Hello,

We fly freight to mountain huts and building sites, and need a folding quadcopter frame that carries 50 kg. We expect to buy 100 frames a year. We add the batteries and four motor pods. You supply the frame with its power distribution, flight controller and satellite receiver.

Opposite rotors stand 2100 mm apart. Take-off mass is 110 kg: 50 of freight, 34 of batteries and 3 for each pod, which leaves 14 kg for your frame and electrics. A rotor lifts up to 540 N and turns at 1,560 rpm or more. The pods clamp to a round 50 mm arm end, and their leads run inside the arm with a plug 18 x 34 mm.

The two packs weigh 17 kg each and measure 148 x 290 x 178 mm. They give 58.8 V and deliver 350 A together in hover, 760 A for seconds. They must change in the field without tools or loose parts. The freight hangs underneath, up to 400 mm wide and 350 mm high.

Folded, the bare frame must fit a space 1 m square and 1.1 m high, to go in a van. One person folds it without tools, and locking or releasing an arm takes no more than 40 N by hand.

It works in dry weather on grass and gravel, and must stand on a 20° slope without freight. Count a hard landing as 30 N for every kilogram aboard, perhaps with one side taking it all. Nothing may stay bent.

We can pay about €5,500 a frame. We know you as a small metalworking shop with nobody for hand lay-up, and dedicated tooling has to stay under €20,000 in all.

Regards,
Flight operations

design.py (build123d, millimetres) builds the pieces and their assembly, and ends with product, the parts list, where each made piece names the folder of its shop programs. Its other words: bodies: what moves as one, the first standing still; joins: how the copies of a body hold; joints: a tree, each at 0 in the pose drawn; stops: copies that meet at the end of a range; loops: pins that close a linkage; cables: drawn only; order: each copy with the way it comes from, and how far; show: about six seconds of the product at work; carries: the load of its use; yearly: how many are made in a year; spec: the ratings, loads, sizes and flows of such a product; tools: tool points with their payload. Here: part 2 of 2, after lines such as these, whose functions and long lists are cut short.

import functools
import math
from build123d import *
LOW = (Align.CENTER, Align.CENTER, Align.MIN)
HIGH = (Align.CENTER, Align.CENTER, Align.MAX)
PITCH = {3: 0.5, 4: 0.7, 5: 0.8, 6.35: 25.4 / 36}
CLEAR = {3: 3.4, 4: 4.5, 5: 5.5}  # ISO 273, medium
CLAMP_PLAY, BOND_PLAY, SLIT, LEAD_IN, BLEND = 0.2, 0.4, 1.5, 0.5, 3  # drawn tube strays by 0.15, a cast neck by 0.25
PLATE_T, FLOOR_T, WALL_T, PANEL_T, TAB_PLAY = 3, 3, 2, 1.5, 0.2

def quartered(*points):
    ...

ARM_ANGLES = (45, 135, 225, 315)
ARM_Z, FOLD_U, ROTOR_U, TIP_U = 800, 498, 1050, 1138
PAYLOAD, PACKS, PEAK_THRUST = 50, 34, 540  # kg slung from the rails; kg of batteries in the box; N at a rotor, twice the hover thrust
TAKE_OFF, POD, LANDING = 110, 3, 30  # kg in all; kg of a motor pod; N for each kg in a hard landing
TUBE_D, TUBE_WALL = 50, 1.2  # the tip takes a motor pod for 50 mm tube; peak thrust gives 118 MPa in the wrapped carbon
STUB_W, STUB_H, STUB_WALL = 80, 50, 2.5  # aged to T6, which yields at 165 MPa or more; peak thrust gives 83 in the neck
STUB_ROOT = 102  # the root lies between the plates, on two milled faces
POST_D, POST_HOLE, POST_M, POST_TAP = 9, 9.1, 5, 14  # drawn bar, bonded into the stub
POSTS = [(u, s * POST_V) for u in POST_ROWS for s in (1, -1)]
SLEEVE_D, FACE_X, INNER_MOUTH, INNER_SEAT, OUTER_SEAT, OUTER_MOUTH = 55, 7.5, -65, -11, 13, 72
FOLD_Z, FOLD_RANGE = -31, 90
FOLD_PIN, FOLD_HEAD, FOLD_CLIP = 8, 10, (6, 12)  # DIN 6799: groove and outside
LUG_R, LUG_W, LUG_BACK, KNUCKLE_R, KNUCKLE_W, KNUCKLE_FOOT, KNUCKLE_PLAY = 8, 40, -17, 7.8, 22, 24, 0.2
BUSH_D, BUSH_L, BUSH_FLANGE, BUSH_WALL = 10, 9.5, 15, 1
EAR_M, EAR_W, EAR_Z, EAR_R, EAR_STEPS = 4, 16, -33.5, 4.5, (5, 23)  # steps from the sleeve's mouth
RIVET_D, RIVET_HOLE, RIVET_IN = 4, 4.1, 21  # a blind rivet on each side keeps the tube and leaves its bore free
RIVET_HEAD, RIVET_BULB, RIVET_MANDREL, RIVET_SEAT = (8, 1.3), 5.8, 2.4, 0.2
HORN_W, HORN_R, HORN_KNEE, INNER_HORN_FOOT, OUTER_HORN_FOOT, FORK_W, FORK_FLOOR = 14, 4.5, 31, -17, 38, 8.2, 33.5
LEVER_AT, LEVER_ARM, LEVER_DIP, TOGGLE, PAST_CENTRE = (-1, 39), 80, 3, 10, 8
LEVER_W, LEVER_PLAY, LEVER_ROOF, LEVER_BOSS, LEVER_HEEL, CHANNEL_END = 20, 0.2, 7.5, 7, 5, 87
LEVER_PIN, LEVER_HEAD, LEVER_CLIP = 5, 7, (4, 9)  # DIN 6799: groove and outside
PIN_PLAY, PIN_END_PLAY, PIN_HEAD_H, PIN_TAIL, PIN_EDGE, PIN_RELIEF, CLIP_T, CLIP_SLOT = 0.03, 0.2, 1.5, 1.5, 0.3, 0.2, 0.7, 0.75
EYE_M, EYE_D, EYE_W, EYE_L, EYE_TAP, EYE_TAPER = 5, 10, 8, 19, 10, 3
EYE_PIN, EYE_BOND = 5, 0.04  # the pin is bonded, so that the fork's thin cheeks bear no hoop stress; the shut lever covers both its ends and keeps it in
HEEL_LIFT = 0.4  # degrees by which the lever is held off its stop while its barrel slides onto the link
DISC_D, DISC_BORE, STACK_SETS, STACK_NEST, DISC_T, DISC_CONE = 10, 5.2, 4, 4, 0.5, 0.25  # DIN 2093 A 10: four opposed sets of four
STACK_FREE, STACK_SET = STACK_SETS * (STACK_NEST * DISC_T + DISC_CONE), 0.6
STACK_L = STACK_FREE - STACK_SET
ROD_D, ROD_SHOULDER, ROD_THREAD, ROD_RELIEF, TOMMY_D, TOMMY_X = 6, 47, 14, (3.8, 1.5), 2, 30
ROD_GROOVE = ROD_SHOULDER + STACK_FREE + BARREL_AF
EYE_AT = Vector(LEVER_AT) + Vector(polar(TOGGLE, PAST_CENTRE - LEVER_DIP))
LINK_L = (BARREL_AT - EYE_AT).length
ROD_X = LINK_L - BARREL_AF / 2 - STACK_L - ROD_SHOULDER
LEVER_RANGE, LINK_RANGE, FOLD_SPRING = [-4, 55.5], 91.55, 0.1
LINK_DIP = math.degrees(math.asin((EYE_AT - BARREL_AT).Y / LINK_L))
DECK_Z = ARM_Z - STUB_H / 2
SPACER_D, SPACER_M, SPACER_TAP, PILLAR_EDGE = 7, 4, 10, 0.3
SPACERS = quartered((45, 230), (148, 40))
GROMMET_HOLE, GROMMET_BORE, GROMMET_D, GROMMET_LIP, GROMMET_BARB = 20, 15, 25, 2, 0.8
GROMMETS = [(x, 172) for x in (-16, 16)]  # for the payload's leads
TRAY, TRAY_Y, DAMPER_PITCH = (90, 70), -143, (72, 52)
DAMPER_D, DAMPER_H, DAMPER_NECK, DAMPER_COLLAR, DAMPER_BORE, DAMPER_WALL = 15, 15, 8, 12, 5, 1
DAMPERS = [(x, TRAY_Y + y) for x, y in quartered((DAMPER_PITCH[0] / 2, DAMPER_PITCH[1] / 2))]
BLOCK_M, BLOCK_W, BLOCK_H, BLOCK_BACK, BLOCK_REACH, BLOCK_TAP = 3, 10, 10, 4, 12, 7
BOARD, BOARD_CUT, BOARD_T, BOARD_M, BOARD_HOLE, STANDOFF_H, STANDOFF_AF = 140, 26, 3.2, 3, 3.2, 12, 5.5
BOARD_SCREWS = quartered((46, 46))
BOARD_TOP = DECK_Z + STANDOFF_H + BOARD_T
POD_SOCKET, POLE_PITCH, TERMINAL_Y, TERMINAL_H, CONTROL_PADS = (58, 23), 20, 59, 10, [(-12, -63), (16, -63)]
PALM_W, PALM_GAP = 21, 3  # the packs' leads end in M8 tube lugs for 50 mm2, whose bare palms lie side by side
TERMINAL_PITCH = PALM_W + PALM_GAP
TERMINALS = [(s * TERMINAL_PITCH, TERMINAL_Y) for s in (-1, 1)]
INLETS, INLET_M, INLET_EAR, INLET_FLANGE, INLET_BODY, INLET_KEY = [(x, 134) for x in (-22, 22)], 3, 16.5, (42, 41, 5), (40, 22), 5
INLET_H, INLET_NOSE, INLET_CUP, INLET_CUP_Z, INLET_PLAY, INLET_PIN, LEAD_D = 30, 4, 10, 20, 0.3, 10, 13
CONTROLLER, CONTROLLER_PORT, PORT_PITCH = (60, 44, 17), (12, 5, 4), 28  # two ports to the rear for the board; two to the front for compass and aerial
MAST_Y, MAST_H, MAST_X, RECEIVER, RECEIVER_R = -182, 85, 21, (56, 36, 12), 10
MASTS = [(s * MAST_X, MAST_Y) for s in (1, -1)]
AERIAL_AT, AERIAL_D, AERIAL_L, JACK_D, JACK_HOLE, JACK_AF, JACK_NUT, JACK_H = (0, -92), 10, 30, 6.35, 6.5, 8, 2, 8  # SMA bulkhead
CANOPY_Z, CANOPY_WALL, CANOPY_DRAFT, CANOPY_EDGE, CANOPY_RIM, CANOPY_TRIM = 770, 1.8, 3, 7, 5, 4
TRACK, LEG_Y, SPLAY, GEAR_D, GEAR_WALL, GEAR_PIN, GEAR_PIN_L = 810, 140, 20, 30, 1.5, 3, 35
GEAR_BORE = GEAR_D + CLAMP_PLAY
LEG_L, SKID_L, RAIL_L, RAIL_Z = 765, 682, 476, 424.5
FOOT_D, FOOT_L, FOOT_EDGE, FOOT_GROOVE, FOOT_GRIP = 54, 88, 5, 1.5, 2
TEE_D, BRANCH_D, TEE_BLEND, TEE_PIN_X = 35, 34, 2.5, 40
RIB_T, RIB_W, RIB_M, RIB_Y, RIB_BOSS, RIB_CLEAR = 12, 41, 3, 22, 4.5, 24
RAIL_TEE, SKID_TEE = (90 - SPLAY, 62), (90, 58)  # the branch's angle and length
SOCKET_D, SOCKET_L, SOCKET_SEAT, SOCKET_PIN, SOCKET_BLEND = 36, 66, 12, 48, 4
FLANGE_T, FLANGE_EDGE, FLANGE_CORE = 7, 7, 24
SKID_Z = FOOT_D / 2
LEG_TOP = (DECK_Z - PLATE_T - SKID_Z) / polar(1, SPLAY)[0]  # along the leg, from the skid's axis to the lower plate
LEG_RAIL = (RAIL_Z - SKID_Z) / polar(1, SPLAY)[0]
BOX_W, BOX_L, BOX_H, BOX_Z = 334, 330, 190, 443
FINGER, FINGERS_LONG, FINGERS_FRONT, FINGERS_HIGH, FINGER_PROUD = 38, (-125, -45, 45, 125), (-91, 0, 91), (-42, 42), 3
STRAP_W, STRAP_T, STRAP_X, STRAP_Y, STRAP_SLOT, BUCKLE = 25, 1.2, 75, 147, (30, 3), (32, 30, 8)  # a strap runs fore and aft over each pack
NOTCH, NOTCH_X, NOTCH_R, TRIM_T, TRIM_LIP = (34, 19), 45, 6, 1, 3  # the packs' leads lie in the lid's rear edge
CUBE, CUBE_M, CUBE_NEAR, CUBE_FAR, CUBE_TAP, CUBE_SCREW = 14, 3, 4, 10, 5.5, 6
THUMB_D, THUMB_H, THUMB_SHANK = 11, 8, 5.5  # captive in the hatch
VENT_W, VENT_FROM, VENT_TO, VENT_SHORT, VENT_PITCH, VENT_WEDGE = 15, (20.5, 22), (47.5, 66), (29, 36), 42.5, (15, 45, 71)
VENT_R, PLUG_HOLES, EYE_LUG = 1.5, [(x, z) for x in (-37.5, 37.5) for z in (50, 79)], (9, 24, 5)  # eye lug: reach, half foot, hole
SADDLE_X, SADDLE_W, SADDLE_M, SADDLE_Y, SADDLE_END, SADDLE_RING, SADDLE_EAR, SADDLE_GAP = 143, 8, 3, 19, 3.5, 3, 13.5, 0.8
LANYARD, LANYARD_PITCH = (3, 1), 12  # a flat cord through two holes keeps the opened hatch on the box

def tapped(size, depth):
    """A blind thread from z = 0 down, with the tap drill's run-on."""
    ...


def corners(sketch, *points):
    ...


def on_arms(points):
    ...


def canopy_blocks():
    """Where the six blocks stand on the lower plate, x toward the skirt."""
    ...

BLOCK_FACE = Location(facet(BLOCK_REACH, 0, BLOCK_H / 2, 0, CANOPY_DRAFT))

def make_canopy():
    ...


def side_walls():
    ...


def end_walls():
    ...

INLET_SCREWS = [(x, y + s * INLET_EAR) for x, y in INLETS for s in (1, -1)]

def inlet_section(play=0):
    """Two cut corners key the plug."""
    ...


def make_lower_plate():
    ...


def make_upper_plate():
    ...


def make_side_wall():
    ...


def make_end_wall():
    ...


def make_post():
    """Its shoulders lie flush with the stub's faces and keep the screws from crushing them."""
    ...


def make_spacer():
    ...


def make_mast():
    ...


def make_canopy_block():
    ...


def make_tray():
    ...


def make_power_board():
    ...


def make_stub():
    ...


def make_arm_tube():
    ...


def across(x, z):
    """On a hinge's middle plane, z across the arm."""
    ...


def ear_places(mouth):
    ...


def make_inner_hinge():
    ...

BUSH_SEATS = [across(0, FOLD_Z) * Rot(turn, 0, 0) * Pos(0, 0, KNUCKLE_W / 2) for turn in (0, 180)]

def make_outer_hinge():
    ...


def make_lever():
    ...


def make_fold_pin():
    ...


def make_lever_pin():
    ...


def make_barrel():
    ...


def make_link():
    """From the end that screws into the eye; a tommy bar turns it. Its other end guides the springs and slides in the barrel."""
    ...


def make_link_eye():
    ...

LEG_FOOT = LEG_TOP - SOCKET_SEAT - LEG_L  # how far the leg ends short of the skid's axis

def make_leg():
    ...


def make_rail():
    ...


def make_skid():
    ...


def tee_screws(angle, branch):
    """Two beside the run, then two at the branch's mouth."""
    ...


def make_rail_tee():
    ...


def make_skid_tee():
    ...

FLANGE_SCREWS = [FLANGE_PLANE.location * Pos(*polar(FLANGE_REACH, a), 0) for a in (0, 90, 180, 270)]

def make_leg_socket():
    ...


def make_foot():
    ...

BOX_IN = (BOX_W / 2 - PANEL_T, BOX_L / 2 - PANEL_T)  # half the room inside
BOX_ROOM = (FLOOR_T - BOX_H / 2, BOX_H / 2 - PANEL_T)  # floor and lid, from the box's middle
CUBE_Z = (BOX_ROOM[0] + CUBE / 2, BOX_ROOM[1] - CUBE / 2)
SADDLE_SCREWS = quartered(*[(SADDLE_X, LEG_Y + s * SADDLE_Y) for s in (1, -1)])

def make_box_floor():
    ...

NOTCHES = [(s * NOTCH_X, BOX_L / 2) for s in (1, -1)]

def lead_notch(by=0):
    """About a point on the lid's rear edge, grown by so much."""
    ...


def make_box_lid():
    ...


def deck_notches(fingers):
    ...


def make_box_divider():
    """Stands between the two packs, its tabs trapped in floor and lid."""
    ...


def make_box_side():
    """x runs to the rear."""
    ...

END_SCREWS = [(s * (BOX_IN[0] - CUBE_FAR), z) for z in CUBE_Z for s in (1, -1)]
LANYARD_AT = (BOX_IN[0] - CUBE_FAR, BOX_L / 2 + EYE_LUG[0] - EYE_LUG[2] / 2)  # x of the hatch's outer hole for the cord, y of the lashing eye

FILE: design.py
def end_openings(short):
    """Twelve slanted slots, two wedges and the corner holes; short leaves room for a plug bracket."""
    half, tip, base = VENT_WEDGE
    with BuildSketch() as openings:
        for sz in (1, -1):
            Polygon(*[(0, sz * tip), (half, sz * base), (-half, sz * base)][::sz], align=None)
        fillet(openings.vertices(), VENT_R)
        for k in range(3):
            for sx, sz in quartered((1, 1)):
                far = VENT_SHORT if short and k == 0 and sz > 0 else VENT_TO
                a, b = [Vector(sx * (x + k * VENT_PITCH), sz * z) for x, z in (VENT_FROM, far)]
                SlotCenterPoint((a + b) / 2, b, VENT_W)
        with Locations(END_SCREWS + (PLUG_HOLES if short else [])):
            Circle(CLEAR[CUBE_M] / 2)
    return openings.sketch


def make_box_front():
    notches, openings = deck_notches(FINGERS_FRONT), end_openings(False)
    with BuildPart() as front:
        with BuildSketch():
            Rectangle(BOX_W, BOX_H)
            with Locations([(s * BOX_W / 2, z) for z in FINGERS_HIGH for s in (1, -1)]):
                Rectangle(2 * PANEL_T, FINGER + TAB_PLAY, mode=Mode.SUBTRACT)
            add([notches, openings], mode=Mode.SUBTRACT)
        extrude(amount=PANEL_T)
    return front.part


def make_box_hatch():
    """The rear wall: four captive screws free it to change the packs"""
    openings = end_openings(True)
    with BuildPart() as hatch:
        with BuildSketch():
            with Locations((0, sum(BOX_ROOM) / 2)):
                RectangleRounded(2 * BOX_IN[0] - 1, BOX_ROOM[1] - BOX_ROOM[0] - 1, VENT_R)
            add(openings, mode=Mode.SUBTRACT)
            with Locations(END_SCREWS):
                Circle(THUMB_SHANK / 2, mode=Mode.SUBTRACT)
            with Locations((LANYARD_AT[0], 0), (LANYARD_AT[0] - LANYARD_PITCH, 0)):
                Circle(CLEAR[CUBE_M] / 2, mode=Mode.SUBTRACT)
        extrude(amount=PANEL_T)
    return hatch.part


CUBE_FACES = [Plane((0, CUBE_FAR, 0), z_dir=(-1, 0, 0)).location, Plane((CUBE_FAR, 0, 0), z_dir=(0, -1, 0)).location]


def make_corner_block():
    hole = tapped(CUBE_M, CUBE_TAP)
    with BuildPart() as block:
        Box(CUBE, CUBE, CUBE, align=(Align.MIN, Align.MIN, Align.CENTER))
        with Locations((CUBE_NEAR, CUBE_NEAR)):
            Hole(CUBE_M / 2)
        with Locations(CUBE_FACES):
            add(hole, mode=Mode.SUBTRACT)
    return block.part


def make_hatch_block():
    """The rear corners are steel, for threads that are undone at every change of packs."""
    return make_corner_block()


def saddle_half(outline):
    """Seen along the rail, y up from the rail's axis."""
    with BuildPart() as half:
        with BuildSketch():
            add(outline)
            Circle(GEAR_BORE / 2, mode=Mode.SUBTRACT)
            Rectangle(4 * SADDLE_Y, SADDLE_GAP, mode=Mode.SUBTRACT)
        extrude(amount=SADDLE_W / 2, both=True)
        with Locations([(s * SADDLE_Y, 0, 0) for s in (1, -1)]):
            Cylinder(CLEAR[SADDLE_M] / 2, 2 * GEAR_D, rotation=(90, 0, 0), mode=Mode.SUBTRACT)
    return half.part


def make_saddle():
    return saddle_half(Rectangle(2 * (SADDLE_Y + SADDLE_END), BOX_Z - RAIL_Z, align=(Align.CENTER, Align.MIN)))


def make_saddle_cap():
    with BuildSketch() as outline:
        Circle(GEAR_D / 2 + SADDLE_RING)
        Rectangle(2 * (SADDLE_Y + SADDLE_END), 2 * SADDLE_EAR)
        split(bisect_by=Plane.XZ)
        fillet(corners(outline, (GEAR_D / 2, -SADDLE_EAR), (-GEAR_D / 2, -SADDLE_EAR)), SADDLE_RING - 0.5)
    return saddle_half(outline.sketch)


# ---- Bought parts ----

SCREW_HEADS = {"ISO4762": {3: (5.5, 3, 2.5), 4: (7, 4, 3), 5: (8.5, 5, 4)}, "ISO7380": {3: (5.7, 1.65, 2), 4: (7.6, 2.2, 2.5), 5: (9.5, 2.75, 3)}}


@functools.cache
def screw(standard, size, length):
    head, height, key = SCREW_HEADS[standard][size]
    with BuildPart() as part:
        Cylinder(size / 2, length, align=HIGH)
        chamfer(part.edges().sort_by(Axis.Z)[0], 0.12 * size)
        Cylinder(head / 2, height, align=LOW)
        if standard == "ISO7380":
            chamfer(part.edges().sort_by(Axis.Z)[-1], 0.75 * height)
        with BuildSketch(Plane.XY.offset(height)):
            RegularPolygon(key / 2, 6, major_radius=False)
        extrude(amount=-0.55 * height, mode=Mode.SUBTRACT)
    return part.part


@functools.cache
def spring_pin(diameter, length):
    with BuildPart() as pin:
        Cylinder(diameter / 2, length)
        chamfer(pin.edges().filter_by(GeomType.CIRCLE), 0.1 * diameter)
        Hole(0.3 * diameter)
        with Locations((0, -diameter / 2, 0)):
            Box(0.12 * diameter, diameter, length, mode=Mode.SUBTRACT)
    return pin.part


def make_fold_bush():
    with BuildPart() as bush:
        Cylinder(BUSH_D / 2, BUSH_L - BUSH_WALL, align=HIGH)
        chamfer(bush.edges().sort_by(Axis.Z)[0], 0.3)
        Cylinder(BUSH_FLANGE / 2, BUSH_WALL, align=LOW)
        Hole(FOLD_PIN / 2)
    return bush.part


def make_link_nut():
    with BuildPart() as nut:
        with BuildSketch():
            RegularPolygon(4, 6, major_radius=False)
        extrude(amount=2.5)
        Hole(EYE_M / 2)
    return nut.part


def make_link_pin():
    with BuildPart() as pin:
        Cylinder(EYE_PIN / 2, HORN_W, align=LOW)
        chamfer(pin.edges().filter_by(GeomType.CIRCLE), LEAD_IN)
    return pin.part


def clip(groove, outside):
    with BuildPart() as part:
        Cylinder(outside / 2, CLIP_T, align=LOW)
        Hole(groove / 2)
        Box(outside, 0.85 * groove, 2, align=(Align.MIN, Align.CENTER, Align.CENTER), mode=Mode.SUBTRACT)
    return part.part


def blind_rivet(grip):
    """As set, with the rest of its mandrel in it; the head lies on z = 0."""
    head, crown = RIVET_HEAD
    with BuildPart() as rivet:
        Cylinder(head / 2, crown, align=LOW)
        chamfer(rivet.edges().sort_by(Axis.Z)[-1], 0.7 * crown, 0.2 * head, reference=rivet.faces().filter_by(GeomType.CYLINDER)[0])
        Hole(RIVET_MANDREL / 2)
        Cylinder(RIVET_D / 2, grip + RIVET_SEAT, align=HIGH)
        with Locations((0, 0, -grip - RIVET_SEAT)):
            Cylinder(RIVET_BULB / 2, RIVET_D, align=HIGH)
        fillet(rivet.edges().sort_by(Axis.Z)[0], RIVET_D / 2)
    return rivet.part


def make_spring_stack():
    """As fitted, from z = 0 up; the nested discs are drawn as one"""
    step, cone, inner, outer = STACK_L / STACK_SETS, DISC_CONE - STACK_SET / STACK_SETS, DISC_BORE / 2, DISC_D / 2
    with BuildPart() as stack:
        with BuildSketch(Plane.XZ):
            for k in range(STACK_SETS):
                low, high = k * step, (k + 1) * step
                foot, top, land = (outer, inner, -DISC_T) if k % 2 else (inner, outer, DISC_T)
                section = [(foot, low), (foot + land, low), (top, low + cone), (top, high), (top - land, high), (foot, high - cone)]
                Polygon(*section[::-1 if k % 2 else 1], align=None)
        revolve(axis=Axis.Z)
    return stack.part


def make_thumb_screw():
    """Screwed home. Its retainer sits in the hatch, and a spring in the knob draws the loosened screw back"""
    with BuildPart() as part:
        Cylinder(THUMB_D / 2, THUMB_H, align=LOW)
        with PolarLocations(THUMB_D / 2, 24):
            Box(0.6, 0.6, THUMB_H, rotation=(0, 0, 45), align=LOW, mode=Mode.SUBTRACT)
        Cylinder(THUMB_SHANK / 2, PANEL_T, align=HIGH)
        Cylinder(CUBE_M / 2, CUBE_SCREW, align=HIGH)
    return part.part


def make_strap():
    """Lies along y through both slots of the empty floor, whose underside is z = 0; the slack that goes over the pack is left off"""
    with BuildPart() as strap:
        with BuildSketch(Plane.YZ):
            with Locations((0, FLOOR_T / 2)):
                RectangleRounded(2 * STRAP_Y - STRAP_SLOT[1] + 2 * STRAP_T, FLOOR_T + 2 * STRAP_T, STRAP_T)
                Rectangle(2 * STRAP_Y - STRAP_SLOT[1], FLOOR_T, mode=Mode.SUBTRACT)
        extrude(amount=STRAP_W / 2, both=True)
        with BuildSketch(Plane.XY.offset(FLOOR_T)):
            with Locations((0, STRAP_Y - BUCKLE[1])):
                RectangleRounded(*BUCKLE[:2], BLEND)
        extrude(amount=BUCKLE[2])
    return strap.part


def make_hatch_lanyard():
    """Placed from the box's middle and threaded while the hatch is loose. It loops round the hatch's web and the lashing eye; knot and slack are left off"""
    width, t = LANYARD
    x, y, gap = LANYARD_AT[0] - t / 2, LANYARD_AT[1] + t / 2, t / 2
    rooms = [(LANYARD_AT[0] - LANYARD_PITCH + t / 2, BOX_IN[1], x, BOX_L / 2),  # what the loop encloses: the web, the gap between its strands, the eye
             (x - gap, BOX_IN[1], x, y + gap), (x - gap, y, BOX_W / 2, y + gap),
             (BOX_IN[0], y, BOX_W / 2, LANYARD_AT[1] + EYE_LUG[0])]
    with BuildPart() as lanyard:
        with BuildSketch():
            for by, mode in ((t, Mode.ADD), (0, Mode.SUBTRACT)):
                for x0, y0, x1, y1 in rooms:
                    with Locations(((x0 + x1) / 2, (y0 + y1) / 2)):
                        Rectangle(x1 - x0 + 2 * by, y1 - y0 + 2 * by, mode=mode)
        extrude(amount=width / 2, both=True)
    return lanyard.part


def make_edge_trim():
    """Lines a notch of the lid, whose underside is z = 0, and ends short of the hatch."""
    lips, web, opening = lead_notch(TRIM_LIP), lead_notch(), lead_notch(-TRIM_T)
    with BuildPart() as trim:
        extrude(Pos(0, 0, -TRIM_T) * lips, PANEL_T + 2 * TRIM_T)
        extrude(lips - web, PANEL_T, mode=Mode.SUBTRACT)
        extrude(opening, PANEL_T + TRIM_T, both=True, mode=Mode.SUBTRACT)
        split(bisect_by=Plane.XZ.offset(PANEL_T))
    return trim.part


def make_grommet():
    with BuildPart() as grommet:
        Cylinder(GROMMET_D / 2, GROMMET_LIP, align=LOW)
        fillet(grommet.edges().sort_by(Axis.Z)[-1], 0.4 * GROMMET_LIP)
        Cylinder(GROMMET_HOLE / 2, PLATE_T, align=HIGH)
        with Locations((0, 0, -PLATE_T)):
            Cone(GROMMET_HOLE / 2 - GROMMET_BARB, GROMMET_HOLE / 2 + GROMMET_BARB, GROMMET_LIP, align=HIGH)
        Hole(GROMMET_BORE / 2)
    return grommet.part


def make_damper():
    """A hollow ball between two collars; a neck and a barb at each end button into the plates."""
    with BuildPart() as damper:
        Sphere(DAMPER_D / 2)
        with Locations([Rot(turn, 0, 0) * Pos(0, 0, DAMPER_H / 2) for turn in (0, 180)]):
            Cylinder(DAMPER_COLLAR / 2, DAMPER_H / 5, align=HIGH)
            Cylinder(DAMPER_NECK / 2, PLATE_T, align=LOW)
            with Locations((0, 0, PLATE_T)):
                Cone(DAMPER_NECK / 2 + GROMMET_BARB, DAMPER_NECK / 2 - GROMMET_BARB, GROMMET_LIP, align=LOW)
        Sphere(DAMPER_D / 2 - DAMPER_WALL, mode=Mode.SUBTRACT)
        Hole(DAMPER_BORE / 2)
    return damper.part


def make_standoff():
    with BuildPart() as standoff:
        Cylinder(0.59 * STANDOFF_AF, STANDOFF_H, align=LOW)
        chamfer(standoff.edges().filter_by(GeomType.CIRCLE), 0.08 * STANDOFF_AF)
        with BuildSketch():
            RegularPolygon(STANDOFF_AF / 2, 6, major_radius=False, rotation=30)
        extrude(amount=STANDOFF_H, mode=Mode.INTERSECT)
        Hole(BOARD_M / 2)
    return standoff.part


def make_battery_socket():
    """Its flange lies on z = 0; the plug comes from below, and the solder cups point to -y."""
    section = inlet_section()
    with BuildPart() as socket:
        Box(*INLET_FLANGE, align=LOW)
        extrude(section, INLET_H)
        extrude(section, -INLET_NOSE)
        with Locations([(s * POLE_PITCH / 2, -INLET_BODY[1] / 2, INLET_CUP_Z) for s in (1, -1)]):
            Cylinder(LEAD_D / 2, 2 * INLET_CUP, rotation=(90, 0, 0))
        with GridLocations(POLE_PITCH, 0, 2, 1):
            Cylinder(INLET_PIN / 2, INLET_H, mode=Mode.SUBTRACT)
        with GridLocations(0, 2 * INLET_EAR, 1, 2):
            Cylinder(INLET_M / 2, INLET_FLANGE[2], align=LOW, mode=Mode.SUBTRACT)
    return socket.part


def make_controller():
    with BuildPart() as case:
        with BuildSketch():
            RectangleRounded(*CONTROLLER[:2], BLEND)
        extrude(amount=CONTROLLER[2])
        chamfer(case.edges().group_by(Axis.Z)[-1], 1.5)
        with Locations((0, 0, CONTROLLER[2] / 2)):
            with GridLocations(PORT_PITCH, CONTROLLER[1], 2, 2):
                Box(*CONTROLLER_PORT, mode=Mode.SUBTRACT)
    return case.part


def make_receiver():
    with BuildPart() as case:
        with BuildSketch():
            RectangleRounded(*RECEIVER[:2], RECEIVER_R)
        extrude(amount=RECEIVER[2])
        fillet(case.edges().group_by(Axis.Z)[-1], 1.5)
        with GridLocations(2 * MAST_X, 0, 2, 1):
            Hole(CLEAR[SPACER_M] / 2)
        with Locations((0, RECEIVER[1] / 2, RECEIVER[2] / 2)):
            Box(*CONTROLLER_PORT, mode=Mode.SUBTRACT)
    return case.part


def make_aerial_jack():
    """Its hexagon lies on z = 0, and the thread points down through the plate."""
    with BuildPart() as jack:
        with BuildSketch():
            RegularPolygon(JACK_AF / 2, 6, major_radius=False)
        extrude(amount=JACK_NUT)
        Cylinder(JACK_AF / 4, JACK_H, align=LOW)
        Cylinder(JACK_D / 2, JACK_H + PLATE_T, align=HIGH)
    return jack.part


def make_aerial():
    """Drawn as one with the jack's nut, which bears on z = 0"""
    with BuildPart() as aerial:
        Cylinder(AERIAL_D / 2, AERIAL_L, align=HIGH)
        fillet(aerial.edges().sort_by(Axis.Z)[0], 0.4 * AERIAL_D)
        Cylinder(JACK_D / 2, JACK_H + JACK_NUT, align=HIGH, mode=Mode.SUBTRACT)
    return aerial.part


# ---- Assembly ----

FLIP = Rot(180, 0, 0)
ARMS = [Pos(0, 0, ARM_Z) * Rot(0, 0, a) for a in ARM_ANGLES]
HINGES = [arm * Pos(FOLD_U, 0, 0) for arm in ARMS]
LEVERS = [hinge * Pos(LEVER_AT[0], 0, LEVER_AT[1]) * Rot(0, LEVER_DIP, 0) for hinge in HINGES]
LINKS = [hinge * Pos(EYE_AT.X, 0, EYE_AT.Y) * Rot(0, LINK_DIP, 0) for hinge in HINGES]
SIDES = [Rot(0, 0, a) * Pos(TRACK / 2, 0, SKID_Z) * Rot(0, -SPLAY, 0) for a in (0, 180)]  # on a skid, z up its legs
LEGS = [side * Pos(0, s * LEG_Y, 0) for side in SIDES for s in (1, -1)]
SOCKETS = [leg * Pos(0, 0, LEG_TOP) for leg in LEGS]
RAIL_TEES = [leg * Pos(0, 0, LEG_RAIL) * Rot(0, SPLAY, 0) * Rot(90, 180, 0) for leg in LEGS]
SKID_TEES = [leg * Rot(0, -90, 0) * FLIP for leg in LEGS]
SADDLES = [Pos(x, y, RAIL_Z) * Rot(0, 0, 90) * Rot(90, 0, 0) for x, y in quartered((SADDLE_X, LEG_Y))]
BOX = Pos(0, 0, BOX_Z + BOX_H / 2)
CUBES = [BOX * Pos(sx * BOX_IN[0], sy * BOX_IN[1], z) * Rot(0, 0, a) for z in CUBE_Z for sx, sy, a in ((-1, -1, 0), (1, -1, 90), (1, 1, 180), (-1, 1, 270))]
CONTROLLER_AT = Pos(0, TRAY_Y, DECK_Z + DAMPER_H + PLATE_T)
OVER, UNDER = Pos(0, 0, DECK_Z + STUB_H + PLATE_T), Pos(0, 0, DECK_Z - PLATE_T)
RECEIVER_AT = OVER * Pos(0, MAST_Y, MAST_H)


def screw_places():
    """Each kind of screw: its standard, size and length, and the place of every head. All go in with medium threadlocker, but those in the canopy, which have a nylon patch."""
    inner_posts = on_arms(POSTS[:2])
    box_faces = [cube * face * Pos(0, 0, PANEL_T) for cube in CUBES for face in CUBE_FACES]
    return {
        "Top post screw": ("ISO7380", POST_M, 12, [OVER * Pos(x, y) for x, y in on_arms(POSTS)]),
        "Bottom post screw": ("ISO7380", POST_M, 12, [UNDER * Pos(x, y) * FLIP for x, y in inner_posts]),
        "Flange screw": ("ISO4762", POST_M, 20, [socket * hole * Pos(0, 0, -FLANGE_T) * FLIP for socket in SOCKETS for hole in FLANGE_SCREWS]),
        "Spacer screw": ("ISO7380", SPACER_M, 10, [*[UNDER * Pos(x, y) * FLIP for x, y in SPACERS], *[OVER * Pos(x, y) for x, y in SPACERS],
                                                   *[OVER * Pos(x, y, -PLATE_T) * FLIP for x, y in MASTS]]),
        "Receiver screw": ("ISO7380", SPACER_M, 20, [OVER * Pos(x, y, MAST_H + RECEIVER[2]) for x, y in MASTS]),
        "Board screw": ("ISO7380", BOARD_M, 8, [*[UNDER * Pos(x, y) * FLIP for x, y in BOARD_SCREWS + INLET_SCREWS], *[Pos(x, y, BOARD_TOP) for x, y in BOARD_SCREWS]]),
        "Block screw": ("ISO7380", BLOCK_M, 10, [block * Pos(0, 0, -PLATE_T) * FLIP for block in canopy_blocks()]),
        "Canopy screw": ("ISO7380", BLOCK_M, 8, [block * BLOCK_FACE * Pos(0, 0, CANOPY_WALL) for block in canopy_blocks()]),
        "Sleeve screw": ("ISO4762", EAR_M, EAR_W, [hinge * ear * Pos(0, 0, EAR_W / 2) for mouth in (INNER_MOUTH, OUTER_MOUTH) for hinge in HINGES for ear in ear_places(mouth)]),
        "Tee screw": ("ISO4762", RIB_M, RIB_T, [place * Pos(x, y, RIB_T / 2) for places, kind in ((RAIL_TEES, RAIL_TEE), (SKID_TEES, SKID_TEE)) for place in places for x, y in tee_screws(*kind)]),
        "Saddle screw": ("ISO4762", SADDLE_M, 35, [Pos(x, y, RAIL_Z - SADDLE_EAR) * FLIP for x, y in SADDLE_SCREWS]),
        "Box screw": ("ISO7380", CUBE_M, CUBE_SCREW, [*[face for face in box_faces if face.z_axis.direction.Y < 0.5],
                                                      *[cube * Pos(CUBE_NEAR, CUBE_NEAR, CUBE / 2 + PANEL_T) for cube in CUBES[4:]]]),
        "Floor screw": ("ISO7380", CUBE_M, 10, [cube * Pos(CUBE_NEAR, CUBE_NEAR, -CUBE / 2 - FLOOR_T) * FLIP for cube in CUBES[:4]]),
    }


SCREWS = screw_places()
THUMB_SCREWS = [BOX * Pos(x, BOX_L / 2, z) * Rot(-90, 0, 0) for x, z in END_SCREWS]
STUB_RIVETS, TUBE_RIVETS = ([hinge * across(x, 0) * Rot(turn, 0, 0) * Pos(0, 0, SLEEVE_D / 2) for hinge in HINGES for turn in (0, 180)]
                            for x in (INNER_MOUTH + RIVET_IN, OUTER_MOUTH - RIVET_IN))
RODS = [link * Plane.YZ.offset(ROD_X).location for link in LINKS]
GEAR_PINS = [*[socket * across(0, -SOCKET_PIN) for socket in SOCKETS], *[place * Pos(x, 0, 0) for place in RAIL_TEES + SKID_TEES for x in (0, TEE_PIN_X)]]
FEET = [side * Rot(90 * s, 0, 0) * Pos(0, 0, SKID_L / 2 - FOOT_L) for side in SIDES for s in (1, -1)]


def each(places, part):
    return [place * part for place in places]


def screws(name):
    *kind, places = SCREWS[name]
    return each(places, screw(*kind))


if __name__ == "__main__":
    upright, standing = (Rot(90, 0, 0) * Pos(0, 0, -t / 2) for t in (PANEL_T, WALL_T))
    assembly = Compound(children=[
        UNDER * make_lower_plate(),  # Lower plate-1
        Pos(0, 0, DECK_Z + STUB_H) * make_upper_plate(),  # Upper plate-1
        *each([Pos(0, 0, ARM_Z) * wall * standing for wall in side_walls()], make_side_wall()),  # Side wall
        *each([Pos(0, 0, ARM_Z) * wall * standing for wall in end_walls()], make_end_wall()),  # End wall
        *each([Pos(x, y, ARM_Z) for x, y in on_arms(POSTS)], make_post()),  # Post
        *each([Pos(x, y, ARM_Z) for x, y in SPACERS], make_spacer()),  # Spacer
        *each(canopy_blocks(), make_canopy_block()),  # Canopy block
        *each([Pos(x, y, DECK_Z) for x, y in GROMMETS], make_grommet()),  # Grommet
        *each([Pos(x, y, DECK_Z + DAMPER_H / 2) for x, y in DAMPERS], make_damper()),  # Damper
        Pos(0, TRAY_Y, DECK_Z + DAMPER_H) * make_tray(),  # Avionics tray-1
        CONTROLLER_AT * make_controller(),  # Flight controller-1
        *each([OVER * Pos(x, y, MAST_H / 2) for x, y in MASTS], make_mast()),  # Mast
        RECEIVER_AT * make_receiver(),  # Receiver-1
        Pos(*AERIAL_AT, DECK_Z) * make_aerial_jack(),  # Aerial jack-1
        UNDER * Pos(*AERIAL_AT) * make_aerial(),  # Aerial-1
        *each([Pos(x, y, DECK_Z) for x, y in BOARD_SCREWS], make_standoff()),  # Standoff
        Pos(0, 0, DECK_Z + STANDOFF_H) * make_power_board(),  # Power board-1
        *each([Pos(x, y, DECK_Z) for x, y in INLETS], make_battery_socket()),  # Battery socket
        Pos(0, 0, CANOPY_Z) * make_canopy(),  # Canopy-1
        *each([arm * Pos(STUB_ROOT, 0, 0) for arm in ARMS], make_stub()),  # Stub
        *each(HINGES, make_inner_hinge()),  # Inner hinge
        *each(HINGES, make_outer_hinge()),  # Outer hinge
        *each([hinge * Pos(OUTER_SEAT, 0, 0) for hinge in HINGES], make_arm_tube()),  # Arm tube
        *each(STUB_RIVETS, blind_rivet((SLEEVE_D - TUBE_D) / 2 + STUB_WALL)),  # Stub rivet
        *each(TUBE_RIVETS, blind_rivet((SLEEVE_D - TUBE_D) / 2 + TUBE_WALL)),  # Tube rivet
        *each([hinge * seat for hinge in HINGES for seat in BUSH_SEATS], make_fold_bush()),  # Fold bush
        *each([hinge * across(0, FOLD_Z) * Pos(0, 0, LUG_W / 2) for hinge in HINGES], make_fold_pin()),  # Fold pin
        *each([hinge * across(0, FOLD_Z) * Pos(0, 0, -LUG_W / 2 - PIN_END_PLAY - CLIP_T) for hinge in HINGES], clip(*FOLD_CLIP)),  # Fold clip
        *each(LEVERS, make_lever()),  # Lever
        *each([lever * across(0, 0) * Pos(0, 0, LEVER_W / 2) for lever in LEVERS], make_lever_pin()),  # Lever pin
        *each([lever * across(0, 0) * Pos(0, 0, -LEVER_W / 2 - PIN_END_PLAY - CLIP_T) for lever in LEVERS], clip(*LEVER_CLIP)),  # Lever clip
        *each(RODS, make_link()),  # Link
        *each([rod * Pos(0, 0, ROD_SHOULDER) for rod in RODS], make_spring_stack()),  # Spring stack
        *each([rod * Pos(0, 0, ROD_GROOVE) * Rot(0, 0, 90) for rod in RODS], clip(*LEVER_CLIP)),  # Link clip
        *each([link * across(0, 0) for link in LINKS], make_link_eye()),  # Link eye
        *each([link * across(LINK_L, 0) for link in LINKS], make_barrel()),  # Barrel
        *each([link * Plane.YZ.offset(EYE_L).location for link in LINKS], make_link_nut()),  # Link nut
        *each([link * across(0, 0) * Pos(0, 0, -HORN_W / 2) for link in LINKS], make_link_pin()),  # Link pin
        *each(SOCKETS, make_leg_socket()),  # Leg socket
        *each([leg * Pos(0, 0, LEG_FOOT) * Rot(0, -90, 0) for leg in LEGS], make_leg()),  # Leg
        *each(RAIL_TEES, make_rail_tee()),  # Rail tee
        *each([Pos(-RAIL_L / 2, s * LEG_Y, RAIL_Z) for s in (1, -1)], make_rail()),  # Rail
        *each(SKID_TEES, make_skid_tee()),  # Skid tee
        *each([side * Rot(0, 0, 90) * Rot(90, 0, 0) * Pos(-SKID_L / 2, 0, 0) for side in SIDES], make_skid()),  # Skid
        *each(GEAR_PINS, spring_pin(GEAR_PIN, GEAR_PIN_L)),  # Gear pin
        *each(FEET, make_foot()),  # Foot
        *each(SADDLES, make_saddle()),  # Saddle
        *each(SADDLES, make_saddle_cap()),  # Saddle cap
        Pos(0, 0, BOX_Z) * make_box_floor(),  # Box floor-1
        BOX * Pos(0, 0, BOX_ROOM[1]) * make_box_lid(),  # Box lid-1
        *each([BOX * Pos(s * (BOX_W - PANEL_T) / 2, 0, 0) * Rot(0, 0, 90) * upright for s in (1, -1)], make_box_side()),  # Box side
        BOX * Pos(0, (PANEL_T - BOX_L) / 2, 0) * upright * make_box_front(),  # Box front-1
        BOX * Pos(0, (BOX_L - PANEL_T) / 2, 0) * upright * make_box_hatch(),  # Box hatch-1
        BOX * Rot(0, 0, 90) * upright * make_box_divider(),  # Box divider-1
        *each(CUBES[:2] + CUBES[4:6], make_corner_block()),  # Corner block
        *each(CUBES[2:4] + CUBES[6:], make_hatch_block()),  # Hatch block
        *each([Pos(s * STRAP_X, 0, BOX_Z) for s in (1, -1)], make_strap()),  # Pack strap
        *each([BOX * Pos(x, y, BOX_ROOM[1]) for x, y in NOTCHES], make_edge_trim()),  # Edge trim
        *each(THUMB_SCREWS, make_thumb_screw()),  # Thumb screw
        BOX * make_hatch_lanyard(),  # Hatch lanyard-1
        *screws("Top post screw"),  # Top post screw
        *screws("Bottom post screw"),  # Bottom post screw
        *screws("Flange screw"),  # Flange screw
        *screws("Spacer screw"),  # Spacer screw
        *screws("Receiver screw"),  # Receiver screw
        *screws("Board screw"),  # Board screw
        *screws("Block screw"),  # Block screw
        *screws("Canopy screw"),  # Canopy screw
        *screws("Sleeve screw"),  # Sleeve screw
        *screws("Tee screw"),  # Tee screw
        *screws("Saddle screw"),  # Saddle screw
        *screws("Box screw"),  # Box screw
        *screws("Floor screw"),  # Floor screw
    ])


# ---- The product ----

def copies(name, *numbers):
    return [f"{name}-{n}" for n in numbers]


def span(name, first, last):
    return copies(name, *range(first, last + 1))


def point(place, *local):
    return [round(v, 3) for v in (place * Pos(*local)).position]


def way(place, *local):
    return [round(v, 5) for v in (place * Pos(*local)).position - place.position]


def made(name, material, finish, **more):
    return {name: {"folder": name.lower().replace(" ", "_"), "material": material, "finish": finish, **more}}


def thread(male, size, start, end):
    return {"male": male, "d": size, "pitch": PITCH[size], "from": start, "to": end}


ALUMINIUM, STRONG, CAST = "aluminium 6061-T6", "aluminium 7075-T6", "aluminium A356"
STAINLESS, HARD, TOUGH = "stainless steel 303", "stainless steel 420", "alloy steel 42CrMo4"
DARK, BLACK = "#3a3a3c anodised aluminium", "#303032 anodised aluminium"
PIECES = {
    **made("Canopy", "ABS", "#48484a plastic"),
    **made("Stub", CAST, "#3a3a3c paint"),
    **made("Leg socket", CAST, "#303032 paint"),
    **made("Foot", "foam", "black foam"),
    **{k: v for name in ("Lower plate", "Upper plate", "Box floor", "Box hatch", "Leg", "Rail", "Skid") for k, v in made(name, STRONG, DARK).items()},
    **made("Arm tube", "carbon fibre", "#2c2c2e plastic"),
    **made("Power board", "FR4", "green"),
    **made("Post", STRONG, "anodised aluminium"),
    **{k: v for name in ("Spacer", "Mast") for k, v in made(name, ALUMINIUM, "#b01820 anodised aluminium").items()},
    **made("Hatch block", STAINLESS, "blackened stainless steel"),
    **made("Fold pin", HARD, "stainless steel"),
    **made("Lever pin", HARD, "stainless steel"),
    **made("Link eye", STAINLESS, "stainless steel", threads=[thread(False, EYE_M, [EYE_L, 0, 0], [EYE_L - EYE_TAP, 0, 0])]),
    **made("Link", TOUGH, "nickel", threads=[thread(True, EYE_M, [0, 0, 0], [0, 0, ROD_THREAD - ROD_RELIEF[1]])]),
    **made("Barrel", TOUGH, "nickel"),
    **{k: v for name in ("Inner hinge", "Outer hinge", "Lever") for k, v in made(name, STRONG, BLACK).items()},
    **{k: v for name in ("Rail tee", "Skid tee", "Saddle", "Saddle cap", "Corner block", "Canopy block") for k, v in made(name, ALUMINIUM, BLACK).items()},
    **{k: v for name in ("Side wall", "End wall", "Avionics tray", "Box lid", "Box side", "Box front", "Box divider") for k, v in made(name, ALUMINIUM, DARK).items()},
    **{name: {"bought": f"{standard} M{size}x{length}", "finish": "blackened stainless steel"} for name, (standard, size, length, _) in SCREWS.items()},
    "Fold bush": {"bought": "flanged composite bush 8 x 10 x 9.5, flange 15", "material": "mild steel strip with sintered bronze and PTFE lining", "finish": "tin-plated steel", "grams": 2.75},
    "Fold clip": {"bought": "DIN6799 6", "finish": "stainless steel"},
    "Link nut": {"bought": "ISO4035 M5", "finish": "stainless steel"},
    "Link pin": {"bought": "hardened dowel pin 5 m6 x 14, martensitic stainless, ISO 8734", "material": "hardened stainless steel 420", "finish": "ground steel", "grams": 2.15},
    "Lever clip": {"bought": "DIN6799 4", "finish": "stainless steel"},
    "Link clip": {"bought": "DIN6799 4", "finish": "stainless steel"},
    "Spring stack": {"bought": "stack of 16 disc springs DIN 2093 A, 10 x 5.2 x 0.5, four sets of four, zinc flake, free 9, 1075 N at 8.4", "material": "spring steel 51CrV4",
                     "finish": "zinc steel", "grams": 3.5},
    "Stub rivet": {"bought": "blind rivet 4 x 10, dome, aluminium, grip 5 to 6.5", "material": "aluminium", "finish": BLACK, "grams": 0.8, "set": True},
    "Tube rivet": {"bought": "blind rivet 4 x 8, dome, stainless steel, grip 3 to 4.5", "material": "stainless steel", "finish": "stainless steel", "grams": 1.5, "set": True},
    "Gear pin": {"bought": "slotted spring pin ISO 8752 3 x 35, heavy duty, 6.32 kN", "material": "spring steel", "finish": "blackened steel", "grams": 1.2, "flexible": True},
    "Thumb screw": {"bought": "captive panel screw M3, sprung, with a ratchet against shaking loose, knurled knob 11 x 8, flare-in retainer for a 5.5 hole in 1.5 sheet",
                    "material": "hardened stainless steel 420", "finish": "blackened stainless steel", "grams": 4,
                    "threads": [thread(True, CUBE_M, [0, 0, 0], [0, 0, -CUBE_SCREW])]},
    "Pack strap": {"bought": "lashing strap, polyester webbing 25 x 1.2, 1.1 m, with cam buckle, 2.5 kN", "material": "fabric", "finish": "black fabric", "grams": 45, "flexible": True},
    "Edge trim": {"bought": "rubber edge trim, U section for 1.5 sheet, 65 long", "material": "rubber EPDM", "finish": "black rubber", "grams": 0.8},
    "Hatch lanyard": {"bought": "flat braided polyester cord 3 x 1, knotted into a loop of 300 after threading", "material": "fabric", "finish": "black fabric", "grams": 0.8, "flexible": True},
    "Grommet": {"bought": "push-in rubber grommet with a tapered lip, for a 20 mm hole in a 3 mm panel, bore 15", "material": "rubber", "finish": "black rubber", "grams": 2.17, "flexible": True},
    "Standoff": {"bought": "hexagon standoff M3 x 12, female-female, 5.5 across flats, brass", "material": "brass", "finish": "brass", "grams": 2.11,
                 "threads": [thread(False, BOARD_M, [0, 0, z], [0, 0, STANDOFF_H / 2]) for z in (0, STANDOFF_H)]},
    "Battery socket": {"bought": "anti-spark battery socket, two poles, keyed and latching, 10 mm contacts, 80 V 300 A, 500 A for 30 s, right-angle cups for 50 mm2, panel flange with M3 inserts",
                       "material": "PA6-GF30 V0", "finish": "yellow plastic", "grams": 70,
                       "threads": [thread(False, INLET_M, [0, s * INLET_EAR, 0], [0, s * INLET_EAR, INLET_FLANGE[2]]) for s in (1, -1)]},
    "Flight controller": {"bought": "flight controller 5 V 2 W with inertial sensors, barometer and radio, two power inputs, latching sockets, 60 x 44 x 17", "material": ALUMINIUM,
                          "finish": "grey anodised aluminium", "grams": 60},
    "Receiver": {"bought": "GNSS receiver with patch aerial and compass, 5 V 0.5 W, latching socket, 56 x 36 x 12", "material": "PC", "finish": "black plastic", "grams": 30},
    "Aerial jack": {"bought": "SMA bulkhead jack 1/4-36 on a coaxial lead", "material": "brass", "finish": "brass", "grams": 4,
                    "threads": [thread(True, JACK_D, [0, 0, 0], [0, 0, -JACK_H - PLATE_T])]},
    "Aerial": {"bought": "stub aerial 2.4 GHz, SMA 1/4-36, 10 x 30", "material": "ABS", "finish": "black plastic", "grams": 5,
               "threads": [thread(False, JACK_D, [0, 0, 0], [0, 0, -JACK_H - JACK_NUT])]},

    "Damper": {"bought": "silicone damping ball 15 x 15, 30 Shore A, 0.2 N/mm, buttons into 8 mm holes in 3 mm plates", "material": "silicone rubber", "finish": "black rubber", "grams": 1.3},
}

FOUR = range(1, 5)
UP, DOWN = [0, 0, 1], [0, 0, -1]


def put(names, direction, travel, **more):
    return {"put": [names] if isinstance(names, str) else names, "from": direction, "travel": travel, **more}


def drive_in(name, numbers=None, between_legs=False):
    """Steps for these screws, those of one direction together."""
    *_, length, places = SCREWS[name]
    ways = {}
    for n in numbers or range(1, len(places) + 1):
        ways.setdefault(tuple(way(places[n - 1], 0, 0, 1)), []).append(f"{name}-{n}")
    if between_legs:
        return [{"put": names, "path": [[3 * length * v for v in direction], [math.copysign(TRACK / 2, places[int(names[0].split("-")[1]) - 1].position.X), 0, 0]]} for direction, names in ways.items()]
    return [put(names, list(direction), length + 2) for direction, names in ways.items()]


def pin_in(name, places, *numbers):
    return [put(f"{name}-{n}", way(places[n - 1], 0, 0, 1), SLEEVE_D + 2) for n in numbers]


def body_steps():
    """The posts go in wet and the body is closed before their epoxy sets, so that the plates' reamed holes place them."""
    return [
        {"put": ["Lower plate-1"]},
        put(span("Grommet", 1, len(GROMMETS)), UP, 10),
        put(span("Stub", 1, 4), UP, 20),
        put(span("Post", 1, 4 * len(POSTS)), UP, STUB_H + 5), *drive_in("Bottom post screw"),
        put(span("Leg socket", 1, 4), DOWN, 20), *drive_in("Flange screw"),
        put(span("Spacer", 1, len(SPACERS)), UP, 20), *drive_in("Spacer screw", range(1, 9)),
        put(span("Canopy block", 1, 6), UP, 20), *drive_in("Block screw"),
        put(span("Damper", 1, 4), UP, 20),
        put("Avionics tray-1", UP, STUB_H),
        put("Flight controller-1", UP, STUB_H),
        put("Aerial jack-1", UP, 20), put("Aerial-1", DOWN, 15),
        put(span("Standoff", 1, 4) + span("Battery socket", 1, 2), UP, STUB_H), *drive_in("Board screw", range(1, 9)),
        put("Power board-1", UP, STUB_H), *drive_in("Board screw", range(9, 13)),
        put(span("Side wall", 1, 2) + span("End wall", 1, 2), UP, STUB_H + 10),
        {"group": "top", "steps": [{"put": ["Upper plate-1"]}, put(span("Mast", 1, 2), UP, 10), *drive_in("Spacer screw", (17, 18))]},
        put("@top", UP, 20), *drive_in("Top post screw"), *drive_in("Spacer screw", range(9, 17)),
        put("Receiver-1", UP, 10), *drive_in("Receiver screw"),
    ]


def arm_steps(n):
    """The link is pinned to the outer half before the lever covers that pin, and its clip goes on from below before the tube is in the way."""
    hinge, link = HINGES[n - 1], LINKS[n - 1]
    out, left, right = way(hinge, 1, 0, 0), way(hinge, 0, 1, 0), way(hinge, 0, -1, 0)
    return [
        put(f"Inner hinge-{n}", out, 70), *drive_in("Sleeve screw", (2 * n - 1, 2 * n)), *pin_in("Stub rivet", STUB_RIVETS, 2 * n - 1, 2 * n),
        {"group": f"link {n}", "steps": [{"put": [f"Link-{n}"]}, *[put(f"Link {name}-{n}", way(link, -1, 0, 0), ROD_THREAD) for name in ("nut", "eye")]]},
        {"group": f"latch {n}", "steps": [{"put": [f"Lever-{n}"]}, put(f"Barrel-{n}", right, LEVER_W + 2)]},
        {"group": f"arm {n}", "steps": [
            {"put": [f"Outer hinge-{n}"]}, put(f"Fold bush-{2 * n - 1}", right, 12), put(f"Fold bush-{2 * n}", left, 12),
            put(f"@link {n}", UP, 20), put(f"Link pin-{n}", right, LEVER_W), put(f"Spring stack-{n}", way(link, 1, 0, 0), 20),
            {"put": [f"@latch {n}"], "turn": {"at": point(link, LINK_L, 0, 0), "axis": left, "angle": HEEL_LIFT}, "path": [way(link, 12, 0, 0), [0, 0, 30]]},
            put(f"Link clip-{n}", way(link, 0, 0, -1), 15),
            put(f"Arm tube-{n}", out, 70), *drive_in("Sleeve screw", (2 * n + 7, 2 * n + 8)), *pin_in("Tube rivet", TUBE_RIVETS, 2 * n - 1, 2 * n)]},
        put(f"@arm {n}", out, 30), put(f"Fold pin-{n}", right, 55), put(f"Fold clip-{n}", way(hinge, -1, 0, 0), 10),
        put(f"Lever pin-{n}", right, LEVER_W + 6), put(f"Lever clip-{n}", way(LEVERS[n - 1], -1, 0, 0), 8),
    ]


def gear_steps():
    steps, down = [], [way(leg, 0, 0, -1) for leg in LEGS]
    for rail, (first, second) in enumerate(((1, 4), (2, 3)), 1):
        steps += [
            put(f"Leg-{first}", down[first - 1], SOCKET_L),
            {"group": f"rail {rail}", "steps": [{"put": [f"Rail-{rail}"]}, put(f"Rail tee-{first}", [1, 0, 0], 50), put(f"Rail tee-{second}", [-1, 0, 0], 50)]},
            put(f"@rail {rail}", down[first - 1], LEG_RAIL + 30),
            put(f"Leg-{second}", down[second - 1], LEG_TOP - LEG_RAIL + 30)]
    for n, side in enumerate(SIDES, 1):
        steps += [
            {"group": f"skid {n}", "steps": [{"put": [f"Skid-{n}"]}, *[put(f"Skid tee-{2 * n - k}", way(side, 0, s, 0), SKID_L / 2) for k, s in ((1, 1), (0, -1))]]},
            put(f"@skid {n}", way(side, 0, 0, -1), 60)]
    return [*steps, *drive_in("Tee screw", range(1, 17), between_legs=True), *drive_in("Tee screw", range(17, 33)),
            *pin_in("Gear pin", GEAR_PINS, *range(1, len(GEAR_PINS) + 1)),
            *[put(f"Foot-{n}", way(foot, 0, 0, 1), FOOT_L + 5) for n, foot in enumerate(FEET, 1)]]


def box_steps():
    return [
        {"group": "box", "steps": [
            {"put": ["Box floor-1"]},
            {"put": span("Pack strap", 1, 2), "in_place": "threaded"},
            put(span("Corner block", 1, 2) + span("Hatch block", 1, 2), UP, 20), *drive_in("Floor screw"),
            put("Box side-1", [1, 0, 0], 20), put("Box side-2", [-1, 0, 0], 20), put("Box front-1", [0, -1, 0], 20), put("Box divider-1", UP, BOX_H),
            put(span("Corner block", 3, 4) + span("Hatch block", 3, 4), UP, 20), *drive_in("Box screw", range(1, 13)),
            put("Box lid-1", UP, 20), *drive_in("Box screw", range(13, 17)), put(span("Edge trim", 1, 2), [0, 1, 0], 25)]},
        put(span("Saddle", 1, 4), UP, 25),
        {"put": ["@box"], "path": [[0, 0, 2.5], [0, -BOX_L - 50, 0]]},
        put(span("Saddle cap", 1, 4), DOWN, 25), *drive_in("Saddle screw"),
        {"group": "hatch", "steps": [{"put": ["Box hatch-1"]}, put(span("Thumb screw", 1, 4), [0, 1, 0], 10)]}, put("@hatch", [0, 1, 0], 20),
        {"put": ["Hatch lanyard-1"], "in_place": "threaded"},
    ]


def joins():
    """Glue is toughened epoxy. It fills the play in the leg sockets, and the play and the slit of both hinge sleeves; rivets and pins back it up.
    A jig holds each arm straight while it sets, and the sleeves' screws are drawn up only then, against the filled slit."""
    pairs = [[f"Post-{6 * (n - 1) + k}", f"Stub-{n}", "glue"] for n in FOUR for k in range(1, 7)]
    pairs += [["Flight controller-1", "Avionics tray-1", "glue"]]  # by an adhesive pad, drawn without thickness
    pairs += [["Hatch lanyard-1", other, "tie"] for other in ("Box hatch-1", "Box side-1")]
    pairs += [pair for n in (1, 2) for pair in ([f"Pack strap-{n}", "Box floor-1", "tie"], [f"Edge trim-{n}", "Box lid-1", "glue"])]
    for n in FOUR:
        rail, skid = f"Rail-{1 if n in (1, 4) else 2}", f"Skid-{(n + 1) // 2}"
        pairs += [[f"Inner hinge-{n}", f"Stub-{n}", "glue"], [f"Outer hinge-{n}", f"Arm tube-{n}", "glue"],
                  *[[f"{name} rivet-{2 * n - k}", f"{other}-{n}", "stake"] for name, other in (("Stub", "Stub"), ("Tube", "Arm tube")) for k in (0, 1)],
                  [f"Thumb screw-{n}", "Box hatch-1", "crimp"],
                  *[[f"Fold bush-{2 * n - k}", f"Outer hinge-{n}", "press"] for k in (0, 1)], [f"Link pin-{n}", f"Outer hinge-{n}", "glue"],
                  [f"Leg socket-{n}", f"Leg-{n}", "glue"], [f"Gear pin-{n}", f"Leg socket-{n}", "press"],
                  [f"Rail tee-{n}", f"Leg-{n}", "clamp"], [f"Rail tee-{n}", rail, "clamp"], [f"Skid tee-{n}", f"Leg-{n}", "clamp"], [f"Skid tee-{n}", skid, "clamp"],
                  *[[f"Gear pin-{2 * n + k}", f"Rail tee-{n}", "press"] for k in (3, 4)], *[[f"Gear pin-{2 * n + k}", f"Skid tee-{n}", "press"] for k in (11, 12)],
                  [f"Foot-{n}", skid, "press"], [f"Saddle cap-{n}", f"Rail-{2 - n % 2}", "clamp"]]
    return pairs


def arm_bodies(n):
    return {f"arm {n}": [f"Outer hinge-{n}", f"Arm tube-{n}", f"Link pin-{n}", *copies("Tube rivet", 2 * n - 1, 2 * n),
                         *copies("Fold bush", 2 * n - 1, 2 * n), *copies("Sleeve screw", 2 * n + 7, 2 * n + 8)],
            f"lever {n}": [f"Lever-{n}"], f"link {n}": [f"Link-{n}", f"Link eye-{n}", f"Link nut-{n}", f"Barrel-{n}", f"Spring stack-{n}", f"Link clip-{n}"]}


def arm_joints(n):
    hinge, lever, link = HINGES[n - 1], LEVERS[n - 1], LINKS[n - 1]
    return [{"name": f"fold {n}", "type": "hinge", "on": "frame", "moves": f"arm {n}", "at": point(hinge, 0, 0, FOLD_Z), "axis": way(hinge, 0, 1, 0), "range": [-FOLD_SPRING, FOLD_RANGE]},
            {"name": f"lever {n}", "type": "hinge", "on": "frame", "moves": f"lever {n}", "at": point(lever, 0, 0, 0), "axis": way(hinge, 0, -1, 0), "range": LEVER_RANGE},
            {"name": f"link {n}", "type": "hinge", "on": f"lever {n}", "moves": f"link {n}", "at": point(link, LINK_L, 0, 0), "axis": way(hinge, 0, -1, 0), "range": [0, LINK_RANGE]}]


def cables():
    """The heavy leads' ring lugs and the light leads' latching plugs are not drawn"""
    ahead, back, leads = [0, -1, 0], [0, 1, 0], []

    def lead(d, finish, *through):
        leads.append({"d": d, "finish": finish, "through": [["frame", list(at), direction] for at, direction in through]})

    def port(side, end):
        return point(CONTROLLER_AT, side * PORT_PITCH / 2, end * CONTROLLER[1] / 2, CONTROLLER[2] / 2)

    for (x, y), (terminal, _) in zip(INLETS, TERMINALS):
        for s, colour in ((-1, "red"), (1, "black")):
            pole, stud = x + s * POLE_PITCH / 2, terminal + s * TERMINAL_PITCH / 2
            lead(LEAD_D, f"{colour} silicone", ((pole, y - INLET_BODY[1] / 2 - INLET_CUP, DECK_Z + INLET_CUP_Z), ahead), ((stud, TERMINAL_Y + PALM_W / 2, BOARD_TOP + TERMINAL_H / 2), ahead))
    for (x, y), side in zip(CONTROL_PADS, (-1, 1)):
        lead(3.5, "grey rubber", ((x, y, BOARD_TOP + 10), UP), ((x, y - 16, BOARD_TOP + 24), ahead), (port(side, 1), ahead))
    front, top, loop = TRAY_Y - CONTROLLER[1] / 2, DECK_Z + STUB_H, 9
    x, _, z = port(1, -1)
    lead(3, "grey rubber", (port(1, -1), ahead), ((x, front - loop, z + loop), UP), ((x, front + loop, top), [0, 0.8, 0.6]), ((0, TRAY_Y, top + MAST_H / 2), UP),
         (point(RECEIVER_AT, 0, RECEIVER[1] / 2, RECEIVER[2] / 2), ahead))
    lead(2, "black rubber", (port(-1, -1), ahead), ((-x, front - loop, z + loop), UP), ((-x, front, z + 2 * loop), back), ((0, AERIAL_AT[1] - 2 * loop, z + 2 * loop), back),
         ((*AERIAL_AT, DECK_Z + JACK_H), DOWN))
    return leads


product = {
    "name": "Folding heavy-lift quadcopter frame",
    "yearly": 100,
    "pieces": PIECES,
    "bodies": {"frame": ["Lower plate-1"], **{k: v for n in FOUR for k, v in arm_bodies(n).items()}},
    "joins": joins(),
    "joints": [joint for n in FOUR for joint in arm_joints(n)],
    "loops": [{"between": [f"link {n}", f"arm {n}"], "at": point(LINKS[n - 1], 0, 0, 0), "axis": way(HINGES[n - 1], 0, 1, 0)} for n in FOUR],
    "stops": [{"joint": f"link {n}", "at": at, "between": [f"Outer hinge-{n}", f"{other}-{n}"]} for n in FOUR for at, other in ((0, "Lever"), (LINK_RANGE, "Inner hinge"))],
    # No axis is driven: the arms fold by hand, and the buyer adds the batteries and four motor pods with their own leads.
    # Rail 58.8 V full and 47 V spent: 280 to 350 A in laden hover and 760 A for seconds, shared by two 14-cell packs that bring their own cell protection.
    # Each pack's 175 A, 380 A at peak, pass a 300 A socket, two 50 mm2 leads whose lugs bolt to J1 or J2, and a 300 A MEGA fuse, F2 or F3.
    # That fuse holds 405 A for two minutes or more, so it bears the peak, and one pack alone can land the aircraft.
    # The pods' sockets J3 to J6 are rated 200 A for 88 A, 190 A at peak. A short in a pod's 16 mm2 leads opens both fuses before the leads overheat.
    # Two rails of 5 V, 0.6 A, one from each pack ahead of its main fuse: F1, U1 and J7, with the pack voltage and the four throttle signals; F4, U2 and J8.
    # Either feeds the controller by its grey lead. The converters bear 160 V, and D1 clamps surges at 97. A third grey lead serves the receiver, the black one the aerial.
    # Stop: the controller disarms by radio, and pulling the battery plugs cuts all rails.
    "cables": cables(),
    "order": [*body_steps(), *[step for n in FOUR for step in arm_steps(n)], *gear_steps(), *box_steps(), put("Canopy-1", UP, 100), *drive_in("Canopy screw")],
    "show": [{"move": {f"link {n}": angle for n in FOUR}, "seconds": 3} for angle in (LINK_RANGE, 0)],
    "tools": [{"on": "Rail-1", "at": [0, 0, RAIL_Z], "payload_kg": PAYLOAD}],
    "carries": [{"on": span("Rail", 1, 2), "newtons": LANDING * PAYLOAD}, {"on": ["Box floor-1"], "newtons": LANDING * PACKS},
                {"on": span("Leg socket", 1, 4), "newtons": LANDING * TAKE_OFF}],
    "spec": {"size": [1615, 1615, 970], "volts": 58.8, "grams": 13700,
             "loads": [{"on": "Arm tube-1", "newtons": newtons, "way": toward, "at": point(ARMS[0], ROTOR_U, 0, 0)} for newtons, toward in ((PEAK_THRUST, UP), (LANDING * POD, DOWN))]},
}
